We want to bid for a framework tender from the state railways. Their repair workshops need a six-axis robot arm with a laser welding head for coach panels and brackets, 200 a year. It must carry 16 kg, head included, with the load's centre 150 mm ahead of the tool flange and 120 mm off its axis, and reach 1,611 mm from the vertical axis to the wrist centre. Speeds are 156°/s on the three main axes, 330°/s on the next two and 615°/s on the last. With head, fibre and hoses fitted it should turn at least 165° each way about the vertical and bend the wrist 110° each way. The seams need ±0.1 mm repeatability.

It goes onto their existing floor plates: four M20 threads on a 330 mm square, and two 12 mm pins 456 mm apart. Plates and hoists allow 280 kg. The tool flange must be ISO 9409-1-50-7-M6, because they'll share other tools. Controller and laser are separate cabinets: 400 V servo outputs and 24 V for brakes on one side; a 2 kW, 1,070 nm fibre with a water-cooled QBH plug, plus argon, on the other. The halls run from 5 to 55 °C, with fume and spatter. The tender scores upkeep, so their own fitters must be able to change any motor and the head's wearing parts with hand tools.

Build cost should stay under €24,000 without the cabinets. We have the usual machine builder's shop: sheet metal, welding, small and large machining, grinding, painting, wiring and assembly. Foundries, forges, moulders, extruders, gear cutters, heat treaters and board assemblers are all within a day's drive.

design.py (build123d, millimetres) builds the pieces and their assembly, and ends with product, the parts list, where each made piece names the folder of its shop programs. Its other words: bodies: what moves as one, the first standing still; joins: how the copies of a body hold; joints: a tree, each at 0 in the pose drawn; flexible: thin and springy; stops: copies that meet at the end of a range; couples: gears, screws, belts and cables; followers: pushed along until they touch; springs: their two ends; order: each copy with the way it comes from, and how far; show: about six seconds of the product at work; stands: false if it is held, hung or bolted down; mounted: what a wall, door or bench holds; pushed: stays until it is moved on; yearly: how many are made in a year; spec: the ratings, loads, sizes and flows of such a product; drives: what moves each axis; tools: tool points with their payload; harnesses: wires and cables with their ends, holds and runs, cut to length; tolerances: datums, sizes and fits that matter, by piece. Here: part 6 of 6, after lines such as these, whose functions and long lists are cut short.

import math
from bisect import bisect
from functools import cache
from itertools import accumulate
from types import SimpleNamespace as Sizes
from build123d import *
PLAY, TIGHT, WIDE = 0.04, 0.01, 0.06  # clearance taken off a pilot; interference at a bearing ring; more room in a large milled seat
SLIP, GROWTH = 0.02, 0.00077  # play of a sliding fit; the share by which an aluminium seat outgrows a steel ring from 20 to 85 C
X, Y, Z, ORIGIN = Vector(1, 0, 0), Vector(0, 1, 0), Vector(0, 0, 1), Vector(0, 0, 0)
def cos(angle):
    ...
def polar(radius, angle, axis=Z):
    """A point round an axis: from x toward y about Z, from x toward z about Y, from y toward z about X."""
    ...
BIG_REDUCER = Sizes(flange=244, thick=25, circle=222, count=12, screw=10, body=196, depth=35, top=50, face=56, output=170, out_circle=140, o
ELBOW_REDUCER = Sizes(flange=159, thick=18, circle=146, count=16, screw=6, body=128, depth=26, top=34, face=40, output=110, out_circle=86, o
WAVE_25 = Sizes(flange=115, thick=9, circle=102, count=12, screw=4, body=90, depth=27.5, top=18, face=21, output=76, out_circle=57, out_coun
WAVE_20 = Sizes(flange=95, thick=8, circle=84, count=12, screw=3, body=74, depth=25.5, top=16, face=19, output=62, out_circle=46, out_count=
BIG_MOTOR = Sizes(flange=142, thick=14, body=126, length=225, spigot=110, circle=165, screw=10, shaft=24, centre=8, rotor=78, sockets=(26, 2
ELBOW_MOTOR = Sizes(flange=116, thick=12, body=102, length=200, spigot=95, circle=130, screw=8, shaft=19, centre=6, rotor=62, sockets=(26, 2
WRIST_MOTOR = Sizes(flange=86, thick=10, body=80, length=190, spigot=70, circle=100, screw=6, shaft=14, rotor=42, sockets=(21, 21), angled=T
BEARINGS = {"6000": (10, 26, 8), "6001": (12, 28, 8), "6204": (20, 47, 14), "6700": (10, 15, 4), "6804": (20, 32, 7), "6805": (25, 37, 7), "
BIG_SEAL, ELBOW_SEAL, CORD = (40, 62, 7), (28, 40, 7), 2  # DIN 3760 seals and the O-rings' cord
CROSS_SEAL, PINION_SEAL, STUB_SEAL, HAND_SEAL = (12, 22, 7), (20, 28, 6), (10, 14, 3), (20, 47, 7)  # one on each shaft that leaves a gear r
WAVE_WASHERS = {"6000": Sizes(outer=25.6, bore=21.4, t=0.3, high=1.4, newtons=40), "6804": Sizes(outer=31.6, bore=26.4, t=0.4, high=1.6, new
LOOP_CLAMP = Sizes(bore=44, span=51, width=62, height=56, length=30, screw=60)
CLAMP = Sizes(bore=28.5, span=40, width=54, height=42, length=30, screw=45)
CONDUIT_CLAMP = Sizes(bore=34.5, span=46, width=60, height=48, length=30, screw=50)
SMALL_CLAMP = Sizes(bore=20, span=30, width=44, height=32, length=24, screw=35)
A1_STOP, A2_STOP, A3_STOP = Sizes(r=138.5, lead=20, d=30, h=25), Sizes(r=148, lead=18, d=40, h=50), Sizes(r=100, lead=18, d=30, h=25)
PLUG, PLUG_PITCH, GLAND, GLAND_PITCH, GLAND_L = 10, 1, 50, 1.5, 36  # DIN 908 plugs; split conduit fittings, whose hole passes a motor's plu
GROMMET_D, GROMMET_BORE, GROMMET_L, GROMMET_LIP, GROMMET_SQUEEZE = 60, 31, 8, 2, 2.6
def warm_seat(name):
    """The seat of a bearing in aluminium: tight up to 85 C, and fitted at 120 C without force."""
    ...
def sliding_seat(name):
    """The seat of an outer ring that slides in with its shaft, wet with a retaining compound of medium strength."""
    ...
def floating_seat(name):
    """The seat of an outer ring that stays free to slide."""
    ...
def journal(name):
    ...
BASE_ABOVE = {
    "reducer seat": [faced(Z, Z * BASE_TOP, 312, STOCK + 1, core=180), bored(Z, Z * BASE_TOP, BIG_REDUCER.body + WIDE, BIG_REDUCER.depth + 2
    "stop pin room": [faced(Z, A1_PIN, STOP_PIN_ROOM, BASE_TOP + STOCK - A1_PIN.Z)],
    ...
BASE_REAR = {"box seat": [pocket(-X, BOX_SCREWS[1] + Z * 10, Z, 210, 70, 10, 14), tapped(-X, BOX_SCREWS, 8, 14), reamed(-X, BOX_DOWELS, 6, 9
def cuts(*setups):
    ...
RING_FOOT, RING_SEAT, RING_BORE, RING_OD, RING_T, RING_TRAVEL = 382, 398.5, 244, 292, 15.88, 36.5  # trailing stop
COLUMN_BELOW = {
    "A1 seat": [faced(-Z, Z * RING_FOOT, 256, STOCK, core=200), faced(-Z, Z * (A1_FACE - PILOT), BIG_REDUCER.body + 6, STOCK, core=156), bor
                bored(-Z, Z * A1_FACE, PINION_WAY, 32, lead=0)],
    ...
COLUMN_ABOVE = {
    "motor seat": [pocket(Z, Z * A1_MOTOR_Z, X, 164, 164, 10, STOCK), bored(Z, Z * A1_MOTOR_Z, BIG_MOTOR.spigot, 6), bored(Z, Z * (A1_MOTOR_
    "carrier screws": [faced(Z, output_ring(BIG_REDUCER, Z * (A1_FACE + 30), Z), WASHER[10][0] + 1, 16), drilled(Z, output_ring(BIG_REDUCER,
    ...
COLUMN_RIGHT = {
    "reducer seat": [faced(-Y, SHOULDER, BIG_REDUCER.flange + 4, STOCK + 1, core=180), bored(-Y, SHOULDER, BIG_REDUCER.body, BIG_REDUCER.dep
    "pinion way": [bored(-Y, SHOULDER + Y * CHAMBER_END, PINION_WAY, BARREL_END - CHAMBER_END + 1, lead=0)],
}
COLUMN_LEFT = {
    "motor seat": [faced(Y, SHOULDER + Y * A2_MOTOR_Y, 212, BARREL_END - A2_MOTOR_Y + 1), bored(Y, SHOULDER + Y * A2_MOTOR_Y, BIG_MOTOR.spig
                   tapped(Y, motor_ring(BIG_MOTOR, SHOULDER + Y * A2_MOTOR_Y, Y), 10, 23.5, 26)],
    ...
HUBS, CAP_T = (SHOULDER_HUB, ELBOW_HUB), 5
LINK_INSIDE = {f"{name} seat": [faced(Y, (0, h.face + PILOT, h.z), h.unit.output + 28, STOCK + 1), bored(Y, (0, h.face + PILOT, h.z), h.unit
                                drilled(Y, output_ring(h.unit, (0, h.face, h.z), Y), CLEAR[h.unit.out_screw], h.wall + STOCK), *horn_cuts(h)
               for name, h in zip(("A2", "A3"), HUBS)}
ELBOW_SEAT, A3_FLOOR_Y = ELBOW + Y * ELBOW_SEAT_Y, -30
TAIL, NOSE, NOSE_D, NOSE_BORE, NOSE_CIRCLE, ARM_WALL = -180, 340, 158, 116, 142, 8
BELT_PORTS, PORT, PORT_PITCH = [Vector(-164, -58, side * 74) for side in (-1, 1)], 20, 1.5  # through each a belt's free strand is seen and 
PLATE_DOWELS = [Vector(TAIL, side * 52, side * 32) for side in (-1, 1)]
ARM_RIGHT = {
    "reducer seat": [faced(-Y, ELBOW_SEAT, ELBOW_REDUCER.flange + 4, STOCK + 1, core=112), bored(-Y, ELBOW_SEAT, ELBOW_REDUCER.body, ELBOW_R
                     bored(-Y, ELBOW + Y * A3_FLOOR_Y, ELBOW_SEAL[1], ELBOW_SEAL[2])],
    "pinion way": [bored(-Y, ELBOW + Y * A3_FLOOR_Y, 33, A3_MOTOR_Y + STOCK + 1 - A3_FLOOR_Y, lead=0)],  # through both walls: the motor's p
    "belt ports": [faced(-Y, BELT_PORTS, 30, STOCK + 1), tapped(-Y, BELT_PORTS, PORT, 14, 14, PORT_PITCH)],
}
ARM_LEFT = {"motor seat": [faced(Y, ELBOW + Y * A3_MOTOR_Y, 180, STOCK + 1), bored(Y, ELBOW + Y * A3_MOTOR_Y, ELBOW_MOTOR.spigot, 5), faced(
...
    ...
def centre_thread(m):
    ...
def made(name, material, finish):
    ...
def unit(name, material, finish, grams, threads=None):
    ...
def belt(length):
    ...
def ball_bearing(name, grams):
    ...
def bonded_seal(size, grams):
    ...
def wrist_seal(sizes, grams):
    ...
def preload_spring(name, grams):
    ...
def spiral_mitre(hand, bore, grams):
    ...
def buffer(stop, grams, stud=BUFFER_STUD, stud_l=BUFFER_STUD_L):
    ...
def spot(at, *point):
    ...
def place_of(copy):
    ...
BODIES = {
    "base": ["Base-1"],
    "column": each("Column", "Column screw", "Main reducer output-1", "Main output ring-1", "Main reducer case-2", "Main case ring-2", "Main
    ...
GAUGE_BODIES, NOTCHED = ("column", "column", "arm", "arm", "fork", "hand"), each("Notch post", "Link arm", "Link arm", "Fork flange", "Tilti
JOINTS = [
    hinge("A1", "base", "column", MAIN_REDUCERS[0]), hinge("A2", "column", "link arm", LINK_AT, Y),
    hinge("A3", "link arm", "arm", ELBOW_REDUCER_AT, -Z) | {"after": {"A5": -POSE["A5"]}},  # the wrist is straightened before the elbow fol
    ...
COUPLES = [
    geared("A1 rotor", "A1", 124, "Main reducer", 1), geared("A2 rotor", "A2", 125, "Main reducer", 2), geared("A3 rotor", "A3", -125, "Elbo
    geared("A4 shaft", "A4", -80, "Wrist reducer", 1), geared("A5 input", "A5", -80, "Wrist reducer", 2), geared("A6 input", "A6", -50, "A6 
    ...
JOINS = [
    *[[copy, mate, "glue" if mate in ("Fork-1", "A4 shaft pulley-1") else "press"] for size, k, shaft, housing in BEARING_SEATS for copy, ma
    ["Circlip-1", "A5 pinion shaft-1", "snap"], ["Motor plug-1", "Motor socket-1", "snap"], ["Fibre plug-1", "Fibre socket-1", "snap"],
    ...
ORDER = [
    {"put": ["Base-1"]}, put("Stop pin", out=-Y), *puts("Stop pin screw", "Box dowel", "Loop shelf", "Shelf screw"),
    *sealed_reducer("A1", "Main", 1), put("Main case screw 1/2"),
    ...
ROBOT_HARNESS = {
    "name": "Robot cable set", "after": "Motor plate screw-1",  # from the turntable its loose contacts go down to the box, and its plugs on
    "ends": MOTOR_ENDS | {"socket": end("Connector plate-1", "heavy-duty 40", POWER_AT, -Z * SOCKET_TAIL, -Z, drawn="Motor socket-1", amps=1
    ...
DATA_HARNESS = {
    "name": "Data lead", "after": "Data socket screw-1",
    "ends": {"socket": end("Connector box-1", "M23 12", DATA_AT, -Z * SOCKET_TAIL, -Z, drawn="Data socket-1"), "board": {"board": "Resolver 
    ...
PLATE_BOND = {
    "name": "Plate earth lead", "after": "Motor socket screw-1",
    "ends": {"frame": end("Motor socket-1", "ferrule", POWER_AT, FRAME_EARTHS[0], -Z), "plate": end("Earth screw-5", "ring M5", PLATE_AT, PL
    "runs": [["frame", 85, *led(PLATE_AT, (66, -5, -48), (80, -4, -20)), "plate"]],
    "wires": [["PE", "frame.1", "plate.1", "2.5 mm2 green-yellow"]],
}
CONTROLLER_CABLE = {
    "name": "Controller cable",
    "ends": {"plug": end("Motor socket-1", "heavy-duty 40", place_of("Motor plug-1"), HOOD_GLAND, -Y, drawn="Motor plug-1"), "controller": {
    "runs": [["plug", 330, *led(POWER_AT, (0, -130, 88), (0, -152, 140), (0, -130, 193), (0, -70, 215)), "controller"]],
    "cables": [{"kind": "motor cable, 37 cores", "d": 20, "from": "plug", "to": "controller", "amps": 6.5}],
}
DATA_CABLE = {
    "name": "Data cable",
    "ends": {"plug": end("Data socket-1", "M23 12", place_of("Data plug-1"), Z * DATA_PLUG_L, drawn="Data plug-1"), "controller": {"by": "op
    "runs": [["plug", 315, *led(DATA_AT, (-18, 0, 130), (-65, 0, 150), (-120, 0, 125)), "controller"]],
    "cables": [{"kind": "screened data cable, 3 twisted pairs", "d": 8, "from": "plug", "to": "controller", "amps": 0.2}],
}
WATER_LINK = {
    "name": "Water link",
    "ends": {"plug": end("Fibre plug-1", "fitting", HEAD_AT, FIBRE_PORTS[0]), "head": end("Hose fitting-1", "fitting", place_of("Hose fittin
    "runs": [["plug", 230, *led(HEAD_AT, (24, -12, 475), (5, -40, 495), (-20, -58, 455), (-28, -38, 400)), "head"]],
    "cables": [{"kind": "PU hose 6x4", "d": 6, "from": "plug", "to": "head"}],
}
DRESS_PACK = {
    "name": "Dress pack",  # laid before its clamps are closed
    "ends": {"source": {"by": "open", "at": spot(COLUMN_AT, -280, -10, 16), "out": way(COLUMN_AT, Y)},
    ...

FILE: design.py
HARNESSES = [ROBOT_HARNESS, DATA_HARNESS, PLATE_BOND, CONTROLLER_CABLE, DATA_CABLE, DRESS_PACK, WATER_LINK]


# ---------------------------------------------------------------- fits
def fit(at, d, size, position=None):
    return {"at": [round(v, 3) for v in at], "d": d, "size": size} | ({"position": position} if position else {})


def dowel_holes(*setups, position=0.02):
    return [fit(p - f.out * 2, f.d, "H7", position) for f in cuts(*setups) if f.kind == "ream" for p in f.points]


def milled_seats(*setups, sizes, position=0.04, size="H7", depth=0.7):
    return [fit(f.points[0] - f.out * f.depth * depth, f.d, size, position) for f in cuts(*setups) if f.kind == "bore" and f.d in sizes]


def turned_fits(line, size, *diameters):
    return [fit(Z * (a[1] + b[1]) / 2, d, size) for a, b in zip(line, line[1:]) for d in diameters if a[0] == b[0] == d / 2]


def turned_seats(shape, outside=(), inside=()):
    """Bearing and gear seats lie evenly about the size as drawn, which has the interference or play in it."""
    return turned_fits(shape.outside, "js6", *outside) + turned_fits(shape.inside, "JS6", *inside)


def pilots(shape, outside=(), inside=()):
    return turned_fits(shape.outside, "h7", *outside) + turned_fits(shape.inside, "H7", *inside)


def shoulders(line, *heights):
    """Faces that place a gear or a spring along its shaft."""
    return [{"at": [round((a[0] + b[0]) / 2, 3), 0, a[1]], "place": 0.03} for a, b in zip(line, line[1:]) if a[1] == b[1] and a[1] in heights]


def hexagon_faces(across, z, band):
    """Milled to a gauge and broached, so that every hexagon enters its socket."""
    return [{"at": [round(v, 3) for v in polar(across / 2 / cos(15), 15 + 60 * k) + Z * z], "place": band} for k in range(6)]


def male_hexagon(flats):
    return hexagon_faces(flats[0], flats[1] + 8, 0.011)


TRUE_RUNNING, CLOSE_PILOT = 0.02, [-0.02, 0.025]  # position of the pilots that hold an input gear on its reducer's axis, and the band of the large ones
FITS = {
    "Base": dowel_holes(BASE_REAR, position=0.03) + milled_seats(BASE_ABOVE, sizes=[BIG_REDUCER.body + WIDE], position=0.05),
    "Connector box": dowel_holes(BOX_FACE),
    "Column": milled_seats(COLUMN_BELOW, COLUMN_RIGHT, sizes=[BIG_REDUCER.output, BIG_REDUCER.body], position=TRUE_RUNNING, size=CLOSE_PILOT)
              + milled_seats(COLUMN_ABOVE, COLUMN_LEFT, sizes=[BIG_MOTOR.spigot], position=TRUE_RUNNING, size="JS7")
              + milled_seats(COLUMN_ABOVE, COLUMN_LEFT, sizes=[BIG_SEAL[1]], position=0.1, size="H8"),
    "Link arm": milled_seats(LINK_INSIDE, sizes=[h.unit.output + WIDE for h in HUBS], position=0.1),
    "Arm housing": dowel_holes(ARM_REAR, position=0.06) + milled_seats(ARM_FRONT, sizes=[NOSE_BORE], position=0.08) + milled_seats(ARM_RIGHT, sizes=[ELBOW_SEAL[1]], position=0.1, size="H8")
                   + milled_seats(ARM_RIGHT, ARM_LEFT, sizes=[ELBOW_REDUCER.body, ELBOW_MOTOR.spigot], position=TRUE_RUNNING, size="JS7"),
    "Motor plate": dowel_holes(MOTOR_PLATE_CUTS) + milled_seats(MOTOR_PLATE_CUTS, sizes=[WRIST_MOTOR.spigot]),
    "Wrist housing": pilots(WRIST_HOUSING, [NOSE_BORE - PLAY - WIDE], [WAVE_25.body]),
    "Fork": milled_seats(FORK_LEFT, FORK_RIGHT, FORK_REAR, sizes=[SLEEVE_D, GEAR_ROOM, sliding_seat("6900")]) + milled_seats(FORK_LEFT, sizes=[WAVE_25.body], depth=0.3) + milled_seats(FORK_RIGHT, sizes=[WAVE_25.flange + 1]),
    "Tilting housing": milled_seats(HAND_RIGHT, HAND_LEFT, HAND_FRONT, sizes=[HAND_ROOM, WAVE_25.output, WAVE_20.body, floating_seat("6204")]),
    "A4 motor pulley": pilots(A4_MOTOR_PULLEY.shape, inside=[WRIST_MOTOR.shaft]),
    "A5 motor pulley": pilots(A5_MOTOR_PULLEY.shape, inside=[WRIST_MOTOR.shaft]),
    "A4 shaft pulley": turned_seats(A4_SHAFT_PULLEY.shape, inside=[sliding_seat("6807")]) + pilots(A4_SHAFT_PULLEY.shape, inside=[A4_TUBE.end]),
    "A5 shaft pulley": turned_seats(A5_SHAFT_PULLEY.shape, [journal("6807")], [warm_seat("6805")]) + pilots(A5_SHAFT_PULLEY.shape, inside=[A5_TUBE.end]),
    "A6 coupling": turned_seats(COUPLING.shape, [journal("6805")]) + pilots(COUPLING.shape, inside=[WRIST_MOTOR.shaft]),
    **{f"A{k} drive shaft": hexagon_faces(shaft.hexagon, shaft.length - 5, 0.006) + pilots(drive_shape(shaft), [shaft.end - SLIP]) for k, shaft in enumerate((A4_TUBE, A5_TUBE, A6_ROD), 4)},
    "A4 input hub": male_hexagon(A4_HUB_FLATS) + pilots(A4_HUB, inside=[WAVE_25.hub]),
    "A5 pinion shaft": male_hexagon(A5_PINION_FLATS) + turned_seats(A5_PINION, [journal("6804"), HOLLOW_SEAT], [BEARINGS["6700"][1] - TIGHT]) + pilots(A5_PINION, inside=[STUB_SEAL[1]])
                       + shoulders(A5_PINION.outside, CLIP_GROOVE[1], -GEAR_BACK, -HOLLOW_BACK),
    "A6 wrist shaft": male_hexagon(A6_STUB_FLATS) + turned_seats(A6_STUB, [SLIDING_END, journal("6900")]),
    "Cross shaft": turned_seats(CROSS_SHAFT, [CROSS_JOURNAL, journal("6000"), SLIDING_END]) + pilots(CROSS_SHAFT, [CROSS_SEAL[0]]) + shoulders(CROSS_SHAFT.outside, *CROSS_COLLAR),
    "A6 input shaft": turned_seats(A6_INPUT_SHAFT, [SLIDING_END, journal("6204")]) + pilots(A6_INPUT_SHAFT, inside=[WAVE_20.hub]) + shoulders(A6_INPUT_SHAFT.outside, GEAR_BACK) + shoulders(A6_INPUT_SHAFT.inside, A6_INPUT),
    "Fork flange": turned_seats(FORK_FLANGE, inside=[warm_seat("6804"), floating_seat("6804")]) + pilots(FORK_FLANGE, [GEAR_ROOM - PLAY], [WAVE_25.output, PINION_SEAL[1]])
                   + shoulders(FORK_FLANGE.inside, FRONT_BEARING, REAR_SPRING + WAVE_WASHERS["6804"].high) + shoulders(FORK_FLANGE.outside, FORK_FLANGE_T),
    **{name: turned_seats(shape, [journal("6810")], [warm_seat("6000"), floating_seat("6000")]) + pilots(shape, [pilot - PLAY], [CROSS_SEAL[1]]) + shoulders(shape.inside, CROSS_COLLAR[0], CROSS_COLLAR[1] - WAVE_WASHERS["6000"].high)
       for name, shape, pilot in (("Gear sleeve", SLEEVE, SLEEVE_D), ("Trunnion", TRUNNION, HAND_ROOM))},
    "Trunnion seat": turned_seats(BEARING_RING, inside=[BEARING_RING_BORE]),
    "Wrist pulley": pilots(WRIST_PULLEY.shape, inside=[WRIST_SHAFT]),
    "A5 reducer pulley": pilots(A5_REDUCER_PULLEY.shape, inside=[WAVE_25.hub]),
    "Tension eccentric": turned_seats(ECCENTRIC, [journal("6001")]),
    "Tool flange": dowel_holes(TOOL_FLANGE_CUTS) + pilots(TOOL_FLANGE, inside=[WAVE_20.output, TOOL_RECESS]) + turned_fits(TOOL_FLANGE.outside, "h8", TOOL_SPIGOT),
    "Tool adapter": dowel_holes(ADAPTER_REAR) + pilots(ADAPTER, [TOOL_RECESS - PLAY]),
    "Head body": milled_seats(BODY_ABOVE, sizes=[LENS_TUBE_D]),
    "Lens tube": pilots(LENS_TUBE, [LENS_TUBE_D - PLAY], [LENS_D + 0.1]) + shoulders(LENS_TUBE.inside, LENS_SEAT),
}
TOLERANCES = {name: {"general": "ISO 2768-mK", "features": features} for name, features in FITS.items()}
TOLERANCES["Arm housing"]["datums"] = [list(p) for p in (ELBOW_SEAT + X * (ELBOW_REDUCER.body / 2 + 3), ELBOW_SEAT + Vector(ELBOW_REDUCER.body / 2, 10, 0), PLATE_DOWELS[1] + Z * 6)]  # the reducer's face and pilot, and the motor plate's face

product = {
    "name": "Six-axis industrial robot arm with laser welding head",
    "yearly": 200,
    "pieces": {  # the A356 castings are T6 and the reducers' screws 12.9; thread lock goes on every screw in a turning part or a stop, on set screws, clamp nuts and the lens ring
        "Base": made("Base", "ductile iron", ORANGE),  # EN-GJS-500-7, which yields at 320 MPa: the bending stop pin puts 235 on its slot
        "Cable drum": made("Cable drum", "steel DC01", BLACK),

        "Drum cover": made("Drum cover", "steel DC01", BLACK),
        "Seam screw": {"bought": "ISO7380 M6x12"},
        "Seam nut": {"bought": "ISO7040 M6"},
        "Drum screw": {"bought": "ISO7380 M6x12"},
        "Connector box": made("Connector box", "aluminium A356", BLACK),
        "Box screw": {"bought": "ISO4762 M8x20"},
        "Box dowel": {"bought": "ISO2338 6x16"},
        "Cable grommet": unit(f"split sealing grommet for a {GROMMET_D} hole and 13 cables, EPDM, IP65", "rubber EPDM", "black rubber", 30),
        "Earth washer": {"bought": "ISO7089 M5"},
        "Earth lock washer": unit("spring lock washer M5, DIN 127 B, 5.1 x 9.2 x 1.2", "zinc steel", "zinc steel", 0.4),
        "Earth screw": {"bought": "ISO4762 M5x10"},
        "Connector plate": made("Connector plate", "aluminium 5052-H32", BLACK),
        "Plate gasket": made("Plate gasket", "rubber NBR", "black rubber"),
        "Connector plate screw": {"bought": "ISO4762 M5x16"},
        "Resolver board": made("Resolver board", "FR4", "green plastic"),
        "Standoff": unit("hexagon standoff M3 x 12, tapped through", "brass", "brass", 2, [thread(3, ORIGIN, Z * STANDOFF)]),
        "Board screw": {"bought": "ISO4762 M3x6"},
        "Standoff screw": {"bought": "ISO4762 M3x10"},
        "Motor socket": unit("heavy-duty bulkhead housing 16B with 40-pole EEE crimp insert, 500 V 16 A", "aluminium", "grey paint", 260),
        "Motor socket screw": {"bought": "ISO4762 M4x8"},
        "Motor plug": unit("heavy-duty hood 16B with 40-pole EEE crimp insert, 500 V 16 A", "aluminium", "grey paint", 380),
        "Data socket": unit("M23 flange socket, 12-pole", "brass", "nickel", 60, [thread(DATA_THREAD, Z * (DATA_SOCKET_H - DATA_PLUG_IN - 2), Z * DATA_SOCKET_H, True, 1)]),
        "Data socket screw": {"bought": "ISO4762 M3x8"},
        "Data plug": unit("M23 cable plug, 12-pole", "brass", "nickel", 110, [thread(DATA_THREAD, -Z * DATA_PLUG_IN, ORIGIN, pitch=1)]),
        "Main reducer case": unit(MAIN_GEAR, "alloy steel", "grey steel", 9800),
        "Main reducer output": unit(MAIN_GEAR, "bearing steel", "bright steel", 6600, output_threads(BIG_REDUCER)),
        "Main reducer input": unit(MAIN_GEAR, "alloy steel", "bright steel", 1000),
        "Main case ring": {"bought": "ORING 200x2", "material": "rubber FKM"},
        "Main output ring": {"bought": "ORING 112x2", "material": "rubber FKM"},
        "Main case screw": {"bought": "ISO4762 M10x45"},
        "Column": made("Column", "aluminium A356", ORANGE),
        "Column screw": {"bought": "ISO4762 M10x45"},
        "Carrier washer": {"bought": "ISO7089 M10"},
        "Trailing stop ring": made("Trailing stop ring", "structural steel S355", "zinc steel"),
        "Keeper washer": unit("large washer ISO 7093 M6, 6.4 x 18 x 1.6", "zinc steel", "zinc steel", 2.8),
        "Keeper screw": {"bought": "ISO7380 M6x12"},
        "Dog dowel": {"bought": "ISO2338 10x30"},
        "Dog screw": {"bought": "ISO4762 M10x45"},
        "Main motor stator": unit(MAIN_SERVO, "steel", BLACK, 8200),
        "Main motor rotor": unit(MAIN_SERVO, "steel", "bright steel", 3400, centre_thread(BIG_MOTOR)),
        "Main motor brake": unit(MAIN_SERVO, "steel", "zinc steel", 1200),
        "Main motor resolver": unit(MAIN_SERVO, "steel", "copper", 200),
        "Main pinion seal": bonded_seal(8, 0.6),
        "Main pinion screw": {"bought": "ISO4762 M8x35"},
        "Main motor screw": {"bought": "ISO4762 M10x35"},
        "Main shaft seal": unit("rotary shaft seal 40 x 62 x 7, type A, FKM", "rubber FKM", "black rubber", 22),
        "Cable bracket": made("Cable bracket", "mild steel S235", BLACK),
        "Cable bracket screw, thread lock": {"bought": "ISO4762 M6x16"},
        "Link arm": made("Link arm", "aluminium A356", ORANGE),
        "Link screw": {"bought": "ISO4762 M10x35"},
        "Shoulder cap": made("Shoulder cap", "aluminium 6061-T6", ORANGE),
        "Elbow cap": made("Elbow cap", "aluminium 6061-T6", ORANGE),
        "Shoulder cap ring": {"bought": "ORING 158x2", "material": "rubber NBR"},
        "Elbow cap ring": {"bought": "ORING 100x2", "material": "rubber NBR"},
        "Cap screw": {"bought": "ISO4762 M5x16"},
        "Conduit fitting": unit("split conduit fitting M50 x 1.5 for size 29 conduit, with seal and strain relief", "PA6", "black plastic", 60, [thread(GLAND, ORIGIN, -Z * 12, True, GLAND_PITCH)]),
        "Conduit swivel": unit("split swivel fitting M50 x 1.5 for size 36 conduit, which turns freely in it; the cables pass loose", "PA6", "black plastic", 80, [thread(GLAND, ORIGIN, -Z * 12, True, GLAND_PITCH)]),
        "Elbow reducer case": unit(ELBOW_GEAR, "alloy steel", "grey steel", 3500),
        "Elbow reducer output": unit(ELBOW_GEAR, "bearing steel", "bright steel", 2400, output_threads(ELBOW_REDUCER)),
        "Elbow reducer input": unit(ELBOW_GEAR, "alloy steel", "bright steel", 500),
        "Elbow case ring": {"bought": "ORING 131x2", "material": "rubber FKM"},
        "Elbow output ring": {"bought": "ORING 64x2", "material": "rubber FKM"},
        "Elbow case screw": {"bought": "ISO4762 M6x30"},
        "Elbow screw": {"bought": "ISO4762 M8x30"},
        "Elbow washer": {"bought": "ISO7089 M8"},
        "Arm housing": made("Arm housing", "aluminium A356", ORANGE),
        "Elbow shaft seal": unit("rotary shaft seal 28 x 40 x 7, type A, FKM", "rubber FKM", "black rubber", 9),
        "Elbow motor stator": unit(ELBOW_SERVO, "steel", BLACK, 4700),
        "Elbow motor rotor": unit(ELBOW_SERVO, "steel", "bright steel", 1800, centre_thread(ELBOW_MOTOR)),
        "Elbow motor brake": unit(ELBOW_SERVO, "steel", "zinc steel", 700),
        "Elbow motor resolver": unit(ELBOW_SERVO, "steel", "copper", 200),
        "Elbow pinion seal": bonded_seal(6, 0.4),
        "Elbow pinion screw": {"bought": "ISO4762 M6x35"},
        "Elbow motor screw": {"bought": "ISO4762 M8x25"},
        "Motor plate": made("Motor plate", "aluminium 6061-T6", ORANGE),
        "Motor plate screw": {"bought": "ISO4762 M8x25"},
        "Motor plate dowel": {"bought": "ISO2338 6x20"},
        "Wrist motor stator": unit(WRIST_SERVO, "steel", BLACK, 2300),
        "Wrist motor rotor": unit(WRIST_SERVO, "steel", "bright steel", 750),
        "Wrist motor brake": unit(WRIST_SERVO, "steel", "zinc steel", 350),
        "Wrist motor resolver": unit(WRIST_SERVO, "steel", "copper", 150),
        "Wrist motor screw": {"bought": "ISO4762 M6x20"},
        "Wrist motor nut": {"bought": "ISO4032 M6"},
        "A4 motor pulley": made("A4 motor pulley", "aluminium 7075-T6", "aluminium"),
        "A5 motor pulley": made("A5 motor pulley", "aluminium 7075-T6", "aluminium"),
        "A4 shaft pulley": made("A4 shaft pulley", "aluminium 7075-T6", "aluminium"),
        "A5 shaft pulley": made("A5 shaft pulley", "aluminium 7075-T6", "aluminium"),
        "A6 coupling": made("A6 coupling", "steel C45", "bright steel"),
        "Arm belt": belt(ARM_BELT),
        "A4 drive shaft": made("A4 drive shaft", "steel C45", "bright steel"),
        "A5 drive shaft": made("A5 drive shaft", "steel C45", "bright steel"),
        "A6 drive shaft": made("A6 drive shaft", "steel C45", "bright steel"),
        "Tube key": unit("parallel key DIN 6885 A 4 x 4 x 16", "steel C45", "bright steel", 2),
        "Rod key": unit("parallel key DIN 6885 A 5 x 5 x 16", "steel C45", "bright steel", 3),
        "Set screw": {"bought": "ISO4026 M4x4"},
        "Wrist housing": made("Wrist housing", "aluminium A356", ORANGE),
        "Wrist housing screw": {"bought": "ISO4762 M6x70"},
        "Wrist reducer case": unit(WRIST_GEAR, "alloy steel", "grey steel", 1428),
        "Wrist reducer output": unit(WRIST_GEAR, "bearing steel", "bright steel", 420, output_threads(WAVE_25)),
        "Wrist reducer input": unit(WRIST_GEAR, "alloy steel", "bright steel", 200, input_threads(WAVE_25)),
        "Wrist reducer screw": {"bought": "ISO4762 M4x16"},
        "A4 input hub": made("A4 input hub", "steel C45", "bright steel"),
        "Input screw": {"bought": "ISO4762 M3x10"},
        "Fork flange": made("Fork flange", "aluminium 7075-T6", ORANGE),
        "Output screw": {"bought": "ISO4762 M4x16"},
        "A5 pinion shaft": made("A5 pinion shaft", "alloy steel 42CrMo4", "bright steel"),
        "A5 pinion": spiral_mitre("left", HOLLOW_BORE, 60),
        "Pinion key": unit("parallel key DIN 6885 A 3 x 3 x 10", "steel C45", "bright steel", 0.7),
        "A5 shaft seal": wrist_seal(PINION_SEAL, 4),
        "A5 wave washer": preload_spring("6804", 0.8),
        "Circlip": unit("shaft circlip DIN 471 20 x 1.2, groove 19 x 1.3", "spring steel", "blackened spring steel", 1.3),
        "A6 wrist shaft": made("A6 wrist shaft", "alloy steel 42CrMo4", "bright steel"),
        "A6 shaft seal": wrist_seal(STUB_SEAL, 0.5),
        "Mitre gear": spiral_mitre("right", WRIST_SHAFT, 70),
        "Mitre pinion": spiral_mitre("left", WRIST_SHAFT, 70),
        "Gear pin": unit("slotted spring pin ISO 8752 3 x 18, heavy duty, 6.32 kN", "spring steel", "oiled spring steel", 0.6) | {"flexible": True},
        "Fork": made("Fork", "aluminium A356", ORANGE),
        "Fork screw": {"bought": "ISO4762 M6x25"},
        "Gear sleeve": made("Gear sleeve", "aluminium 7075-T6", "aluminium"),
        "Sleeve screw": {"bought": "ISO4762 M4x12"},
        "Sleeve shim": made("Sleeve shim", "stainless steel 304", "stainless steel"),
        "Cross shaft": made("Cross shaft", "alloy steel 42CrMo4", "bright steel"),
        "Cross shaft seal": wrist_seal(CROSS_SEAL, 4),
        "Cross wave washer": preload_spring("6000", 0.4),
        "Pulley key": unit("parallel key DIN 6885 A 3 x 3 x 16", "steel C45", "bright steel", 1),
        "Wrist pulley": made("Wrist pulley", "aluminium 7075-T6", "aluminium"),
        "Belt guide disc": made("Belt guide disc", "stainless steel 304", "stainless steel"),
        "Pulley screw, thread lock": {"bought": "ISO7380 M4x10"},
        "A5 reducer pulley": made("A5 reducer pulley", "aluminium 7075-T6", "aluminium"),
        "A5 pulley screw": {"bought": "ISO4762 M3x8"},
        "A5 belt": belt(A5_BELT),
        "A6 belt": belt(A6_BELT),
        "Tension eccentric": made("Tension eccentric", "steel C45", "bright steel"),
        "Eccentric washer": {"bought": "ISO7089 M6"},
        "Eccentric screw": {"bought": "ISO7380 M6x40"},
        "Cover gasket": made("Cover gasket", "rubber NBR", "black rubber"),
        "Belt cover": made("Belt cover", "aluminium A356", ORANGE),
        "Cover screw": {"bought": "ISO4762 M4x16"},
        "Tilting housing": made("Tilting housing", "aluminium A356", ORANGE),
        "Tilting housing screw": {"bought": "ISO4762 M4x10"},
        "Trunnion": made("Trunnion", "aluminium 7075-T6", "aluminium"),
        "Trunnion screw": {"bought": "ISO4762 M4x12"},
        "Trunnion shim": made("Trunnion shim", "stainless steel 304", "stainless steel"),
        "Trunnion seat": made("Trunnion seat", "aluminium 7075-T6", "aluminium"),
        "Trunnion seat screw": {"bought": "ISO4762 M4x20"},
        "A6 input seal": wrist_seal(HAND_SEAL, 16),
        "A6 input shaft": made("A6 input shaft", "alloy steel 42CrMo4", "bright steel"),
        "A6 reducer case": unit(A6_GEAR, "alloy steel", "grey steel", 880),
        "A6 reducer output": unit(A6_GEAR, "bearing steel", "bright steel", 260, output_threads(WAVE_20)),
        "A6 reducer input": unit(A6_GEAR, "alloy steel", "bright steel", 120, input_threads(WAVE_20)),
        "Nose ring": made("Nose ring", "aluminium 6061-T6", ORANGE),
        "A6 reducer screw": {"bought": "ISO4762 M3x25"},
        "Tool flange": made("Tool flange", "alloy steel 42CrMo4", "blackened steel"),
        "Bearing 6000 inner": ball_bearing("6000", 6),
        "Bearing 6000 outer": ball_bearing("6000", 13),
        "Bearing 6001 inner": ball_bearing("6001", 7),
        "Bearing 6001 outer": ball_bearing("6001", 15),
        "Bearing 6204 inner": ball_bearing("6204", 32),
        "Bearing 6204 outer": ball_bearing("6204", 74),
        "Bearing 6700 inner": ball_bearing("6700", 0.5),
        "Bearing 6700 outer": ball_bearing("6700", 0.9),
        "Bearing 6804 inner": ball_bearing("6804", 6),
        "Bearing 6804 outer": ball_bearing("6804", 12),
        "Bearing 6805 inner": ball_bearing("6805", 7),
        "Bearing 6805 outer": ball_bearing("6805", 15),
        "Bearing 6807 inner": ball_bearing("6807", 10),
        "Bearing 6807 outer": ball_bearing("6807", 19),
        "Bearing 6810 inner": ball_bearing("6810", 18),
        "Bearing 6810 outer": ball_bearing("6810", 34),
        "Bearing 6900 inner": ball_bearing("6900", 3),
        "Bearing 6900 outer": ball_bearing("6900", 7),
        "Stop pin": made("Stop pin", "alloy steel 42CrMo4", "blackened steel"),
        "Stop pin screw": {"bought": "ISO4762 M6x30"},
        "Stop dog": made("Stop dog", "steel C45", "blackened steel"),
        "Stop buffer": buffer(A3_STOP, 35),
        "A2 buffer": buffer(A2_STOP, 100),
        "A5 buffer": buffer(A5_STOP, 18, A5_STOP.stud, A5_STOP.stud_l),
        "Drain pipe": made("Drain pipe", "steel C45", "blackened steel"),
        "Oil plug": unit("screw plug DIN 908 M10 x 1 with sealing ring", "steel", "zinc steel", 7, [thread(PLUG, ORIGIN, -Z * 8, True, PLUG_PITCH)]),
        "Belt port plug": unit("screw plug DIN 908 M20 x 1.5 with sealing ring", "steel", "zinc steel", 42, [thread(PORT, ORIGIN, -Z * 14, True, PORT_PITCH)]),
        "Gauge cartridge": made("Gauge cartridge", "stainless steel 303", "stainless steel"),
        "Gauge spring": made("Gauge spring", "stainless steel 304", "stainless steel"),
        "Gauge pin": made("Gauge pin", "stainless steel 303", "stainless steel"),
        "Gauge cap": made("Gauge cap", "stainless steel 303", "stainless steel"),
        "Notch post": made("Notch post", "steel C45", "blackened steel"),
        "Loop shelf": made("Loop shelf", "stainless steel 304", "stainless steel"),
        "Shelf screw": {"bought": "ISO10642 M5x16"},
        "Loop clamp": unit(f"split conduit clamp, bore {LOOP_CLAMP.bore}, for two M6 screws {LOOP_CLAMP.span} apart", "PA6", "black plastic", 55),
        "Loop clamp screw": {"bought": f"ISO4762 M6x{LOOP_CLAMP.screw}"},
        "Conduit clamp": unit(f"split conduit clamp, bore {CONDUIT_CLAMP.bore}, for two M6 screws {CONDUIT_CLAMP.span} apart", "PA6", "black plastic", 45),
        "Conduit clamp screw": {"bought": f"ISO4762 M6x{CONDUIT_CLAMP.screw}"},
        "Cable clamp": unit(f"split conduit clamp, bore {CLAMP.bore}, for two M6 screws {CLAMP.span} apart", "PA6", "black plastic", 38),
        "Cable clamp screw": {"bought": f"ISO4762 M6x{CLAMP.screw}"},
        "Small clamp": unit(f"split conduit clamp, bore {SMALL_CLAMP.bore}, for two M6 screws {SMALL_CLAMP.span} apart", "PA6", "black plastic", 22),
        "Small clamp screw": {"bought": f"ISO4762 M6x{SMALL_CLAMP.screw}"},
        "Clamp nut": {"bought": "ISO4032 M6"},
        "Guide sleeve": made("Guide sleeve", "aluminium 6061-T6", "black anodised"),
        "Guide screw": {"bought": "ISO7380 M6x16"},
        "Tool adapter": made("Tool adapter", "aluminium 6061-T6", "black anodised"),
        "Tool dowel": {"bought": "ISO2338 6x12"},
        "Adapter screw": {"bought": "ISO4762 M6x16"},
        "Head bracket": made("Head bracket", "aluminium 6061-T6", "black anodised"),
        "Bracket root screw": {"bought": "ISO4762 M6x20"},
        "Head plate": made("Head plate", "aluminium 6061-T6", "aluminium"),
        "Bracket tip screw": {"bought": "ISO4762 M6x16"},
        "Head screw": {"bought": "ISO4762 M6x50"},
        "Head body": made("Head body", "aluminium 6061-T6", "aluminium"),
        "Lens tube": made("Lens tube", "aluminium 6061-T6", "aluminium"),
        "Collimating lens": unit("plano-convex fused silica lens 30 mm, f 100, coated for 1070 nm", "glass", "clear", 8),
        "Lens spacer": made("Lens spacer", "aluminium 6061-T6", "aluminium"),
        "Focusing lens": unit("plano-convex fused silica lens 30 mm, f 250, coated for 1070 nm", "glass", "clear", 7),
        "Lens ring": made("Lens ring", "brass C360", "brass"),
        "Fibre socket": unit("QBH receiver with bayonet lock, dust seal and interlock contacts, flange for 4 x M4", "brass", "brass", 330),
        "Socket screw": {"bought": "ISO4762 M4x25"},
        "Fibre plug": unit("QBH fibre plug, 2 kW, water-cooled, with interlock rings and thermal switch", "brass", "brass", 300),
        "Glass drawer": made("Glass drawer", "aluminium 6061-T6", "aluminium"),
        "Cover glass": unit("fused silica cover glass 30 x 2", "glass", "clear", 3),
        "Glass seal ring": unit("spring-energised PTFE seal ring for a 30 mm cover glass, 4 high when free", "PTFE", "white plastic", 1),
        "Drawer screw": {"bought": "ISO4762 M4x12"},
        "Gas tube": made("Gas tube", "aluminium 6061-T6", "aluminium"),
        "Gas ring": {"bought": "ORING 10x2", "material": "rubber FKM"},
        "Gas tube screw": {"bought": "ISO4762 M4x16"},
        "Nozzle lock ring": made("Nozzle lock ring", "aluminium 6061-T6", "aluminium"),
        "Nozzle cone": made("Nozzle cone", "aluminium 6061-T6", "dark grey anodised"),
        "Nozzle": made("Nozzle", "copper", "copper"),
        "Hose fitting": unit("push-in fitting M10 x 1 for 6 mm tube", "brass", "nickel", 12, [thread(PLUG, ORIGIN, -Z * 7, True, PLUG_PITCH)]),
        "Hose elbow": unit("push-in swivel elbow M10 x 1 for 6 mm tube", "PBT", "black plastic", 14, [thread(PLUG, ORIGIN, -Z * 7, True, PLUG_PITCH)]),
        "Head temperature sensor": unit("Pt100 screw-in temperature sensor M10 x 1, with lead", "stainless steel", "stainless steel", 30, [thread(PLUG, ORIGIN, -Z * 9, True, PLUG_PITCH)]),
    },
    "bodies": BODIES,
    "joins": JOINS,
    "joints": JOINTS,
    "couples": COUPLES,
    "followers": [{"joint": "trailing stop", "between": ["Stop buffer-1", "Stop pin-1"], "pushed": True}],
    "stops": [*[{"joint": "trailing stop", "at": side * RING_TRAVEL, "between": ["Trailing stop ring-1", "Column-1"]} for side in (-1, 1)],
              *[{"joint": f"A{k} gauge", "at": at, "between": [f"Gauge pin-{k}", mate]} for k, link in enumerate(NOTCHED, 1) for at, mate in ((0, f"Gauge cap-{k}"), (GAUGE_STROKE, link))]],
    "springs": [{"copy": f"Gauge spring-{k}", "from": [body, spot(at, 0, 0, CARTRIDGE_FLOOR)], "to": [f"A{k} gauge pin", spot(at, 0, 0, GAUGE_COLLAR)]} for k, (body, at) in enumerate(zip(GAUGE_BODIES, GAUGES), 1)],
    "drives": [  # motor torque x ratio x 0.8 (cycloidal) or 0.63 (strain wave with belts and mitre gears), or the reducer's rating if that is less; at top speed A1 to A3 run their motors at 3250 rpm, 8% over rated
        {"joint": "A1", "by": ["Main motor stator-1", "Main motor rotor-1"], "rated": 890, "peak": 2000, "speed": 156, "brake": True},
        {"joint": "A2", "by": ["Main motor stator-2", "Main motor rotor-2"], "rated": 900, "peak": 2000, "speed": 156, "brake": True},
        {"joint": "A3", "by": ["Elbow motor stator-1", "Elbow motor rotor-1"], "rated": 410, "peak": 800, "speed": 156, "brake": True},
        {"joint": "A4", "by": ["Wrist motor stator-1", "Wrist motor rotor-1"], "rated": 63, "peak": 137, "speed": 330, "brake": True},
        {"joint": "A5", "by": ["Wrist motor stator-2", "Wrist motor rotor-2"], "rated": 63, "peak": 137, "speed": 330, "brake": True, "with": "A4"},
        {"joint": "A6", "by": ["Wrist motor stator-3", "Wrist motor rotor-3"], "rated": 25, "peak": 56, "speed": 615, "brake": True, "with": "A4"},  # it turns with A5 as well
    ],
    "tools": [{"on": "Tool flange-1", "at": spot(FLANGE_AT, 150, 0, 120), "payload_kg": 16}],  # the rated load, of which the head is a part, has its centre 150 before the flange and 120 off its axis
    "order": ORDER,
    "harnesses": HARNESSES,
    "show": [
        {"move": {"A1": -40, "A2": 30, "A3": 5, "A5": -28}, "seconds": 1.3},
        {"move": {"A1": -25, "A2": 42, "A3": -2, "A4": 25, "A5": -33, "A6": -25}, "seconds": 0.8},
        {"move": {"A1": 20, "A2": 42, "A3": -2, "A4": -25, "A5": -33, "A6": 25}, "seconds": 1.8, "steady": True},
        {"move": {"A1": 35, "A2": 70, "A3": -35, "A4": 0, "A5": -28, "A6": 0}, "seconds": 1},
        {"move": {"A1": 10, "A2": -28, "A3": 25, "A5": 10}, "seconds": 1.3},
        {"move": {"A1": 0, "A2": 0, "A3": 0, "A5": 0}, "seconds": 0.8},
    ],
    "tolerances": TOLERANCES,
    "stands": False,
    "mounted": ["Base-1"],
    "spec": {"grams": 242000, "volts": 400, "watts": 9800, "celsius": [5, 55], "ambient": 55, "mates": [["Tool flange-1", "PCD 50"]],  # 235 kg of arm, and an estimate of 7 kg for head and dress pack
             "flows": [{"of": "water", "bar": 4, "in": spot(HEAD_AT, *WATER_IN + Z * (FITTING_H - 2)), "out": spot(place_of("Hose elbow-1"), *ELBOW_MOUTH - X * 2), "bore": 3},
                       {"of": "water", "bar": 4, "in": spot(HEAD_AT, *FIBRE_PORTS[0] - Z * 2), "out": spot(HEAD_AT, *FIBRE_PORTS[1] - Z * 2), "bore": 3},
                       {"of": "argon", "bar": 0.1, "in": spot(HEAD_AT, *GAS_PORT + Z * (FITTING_H - 2)), "out": spot(HEAD_AT, 0, 0, 2), "bore": 2}]},
}
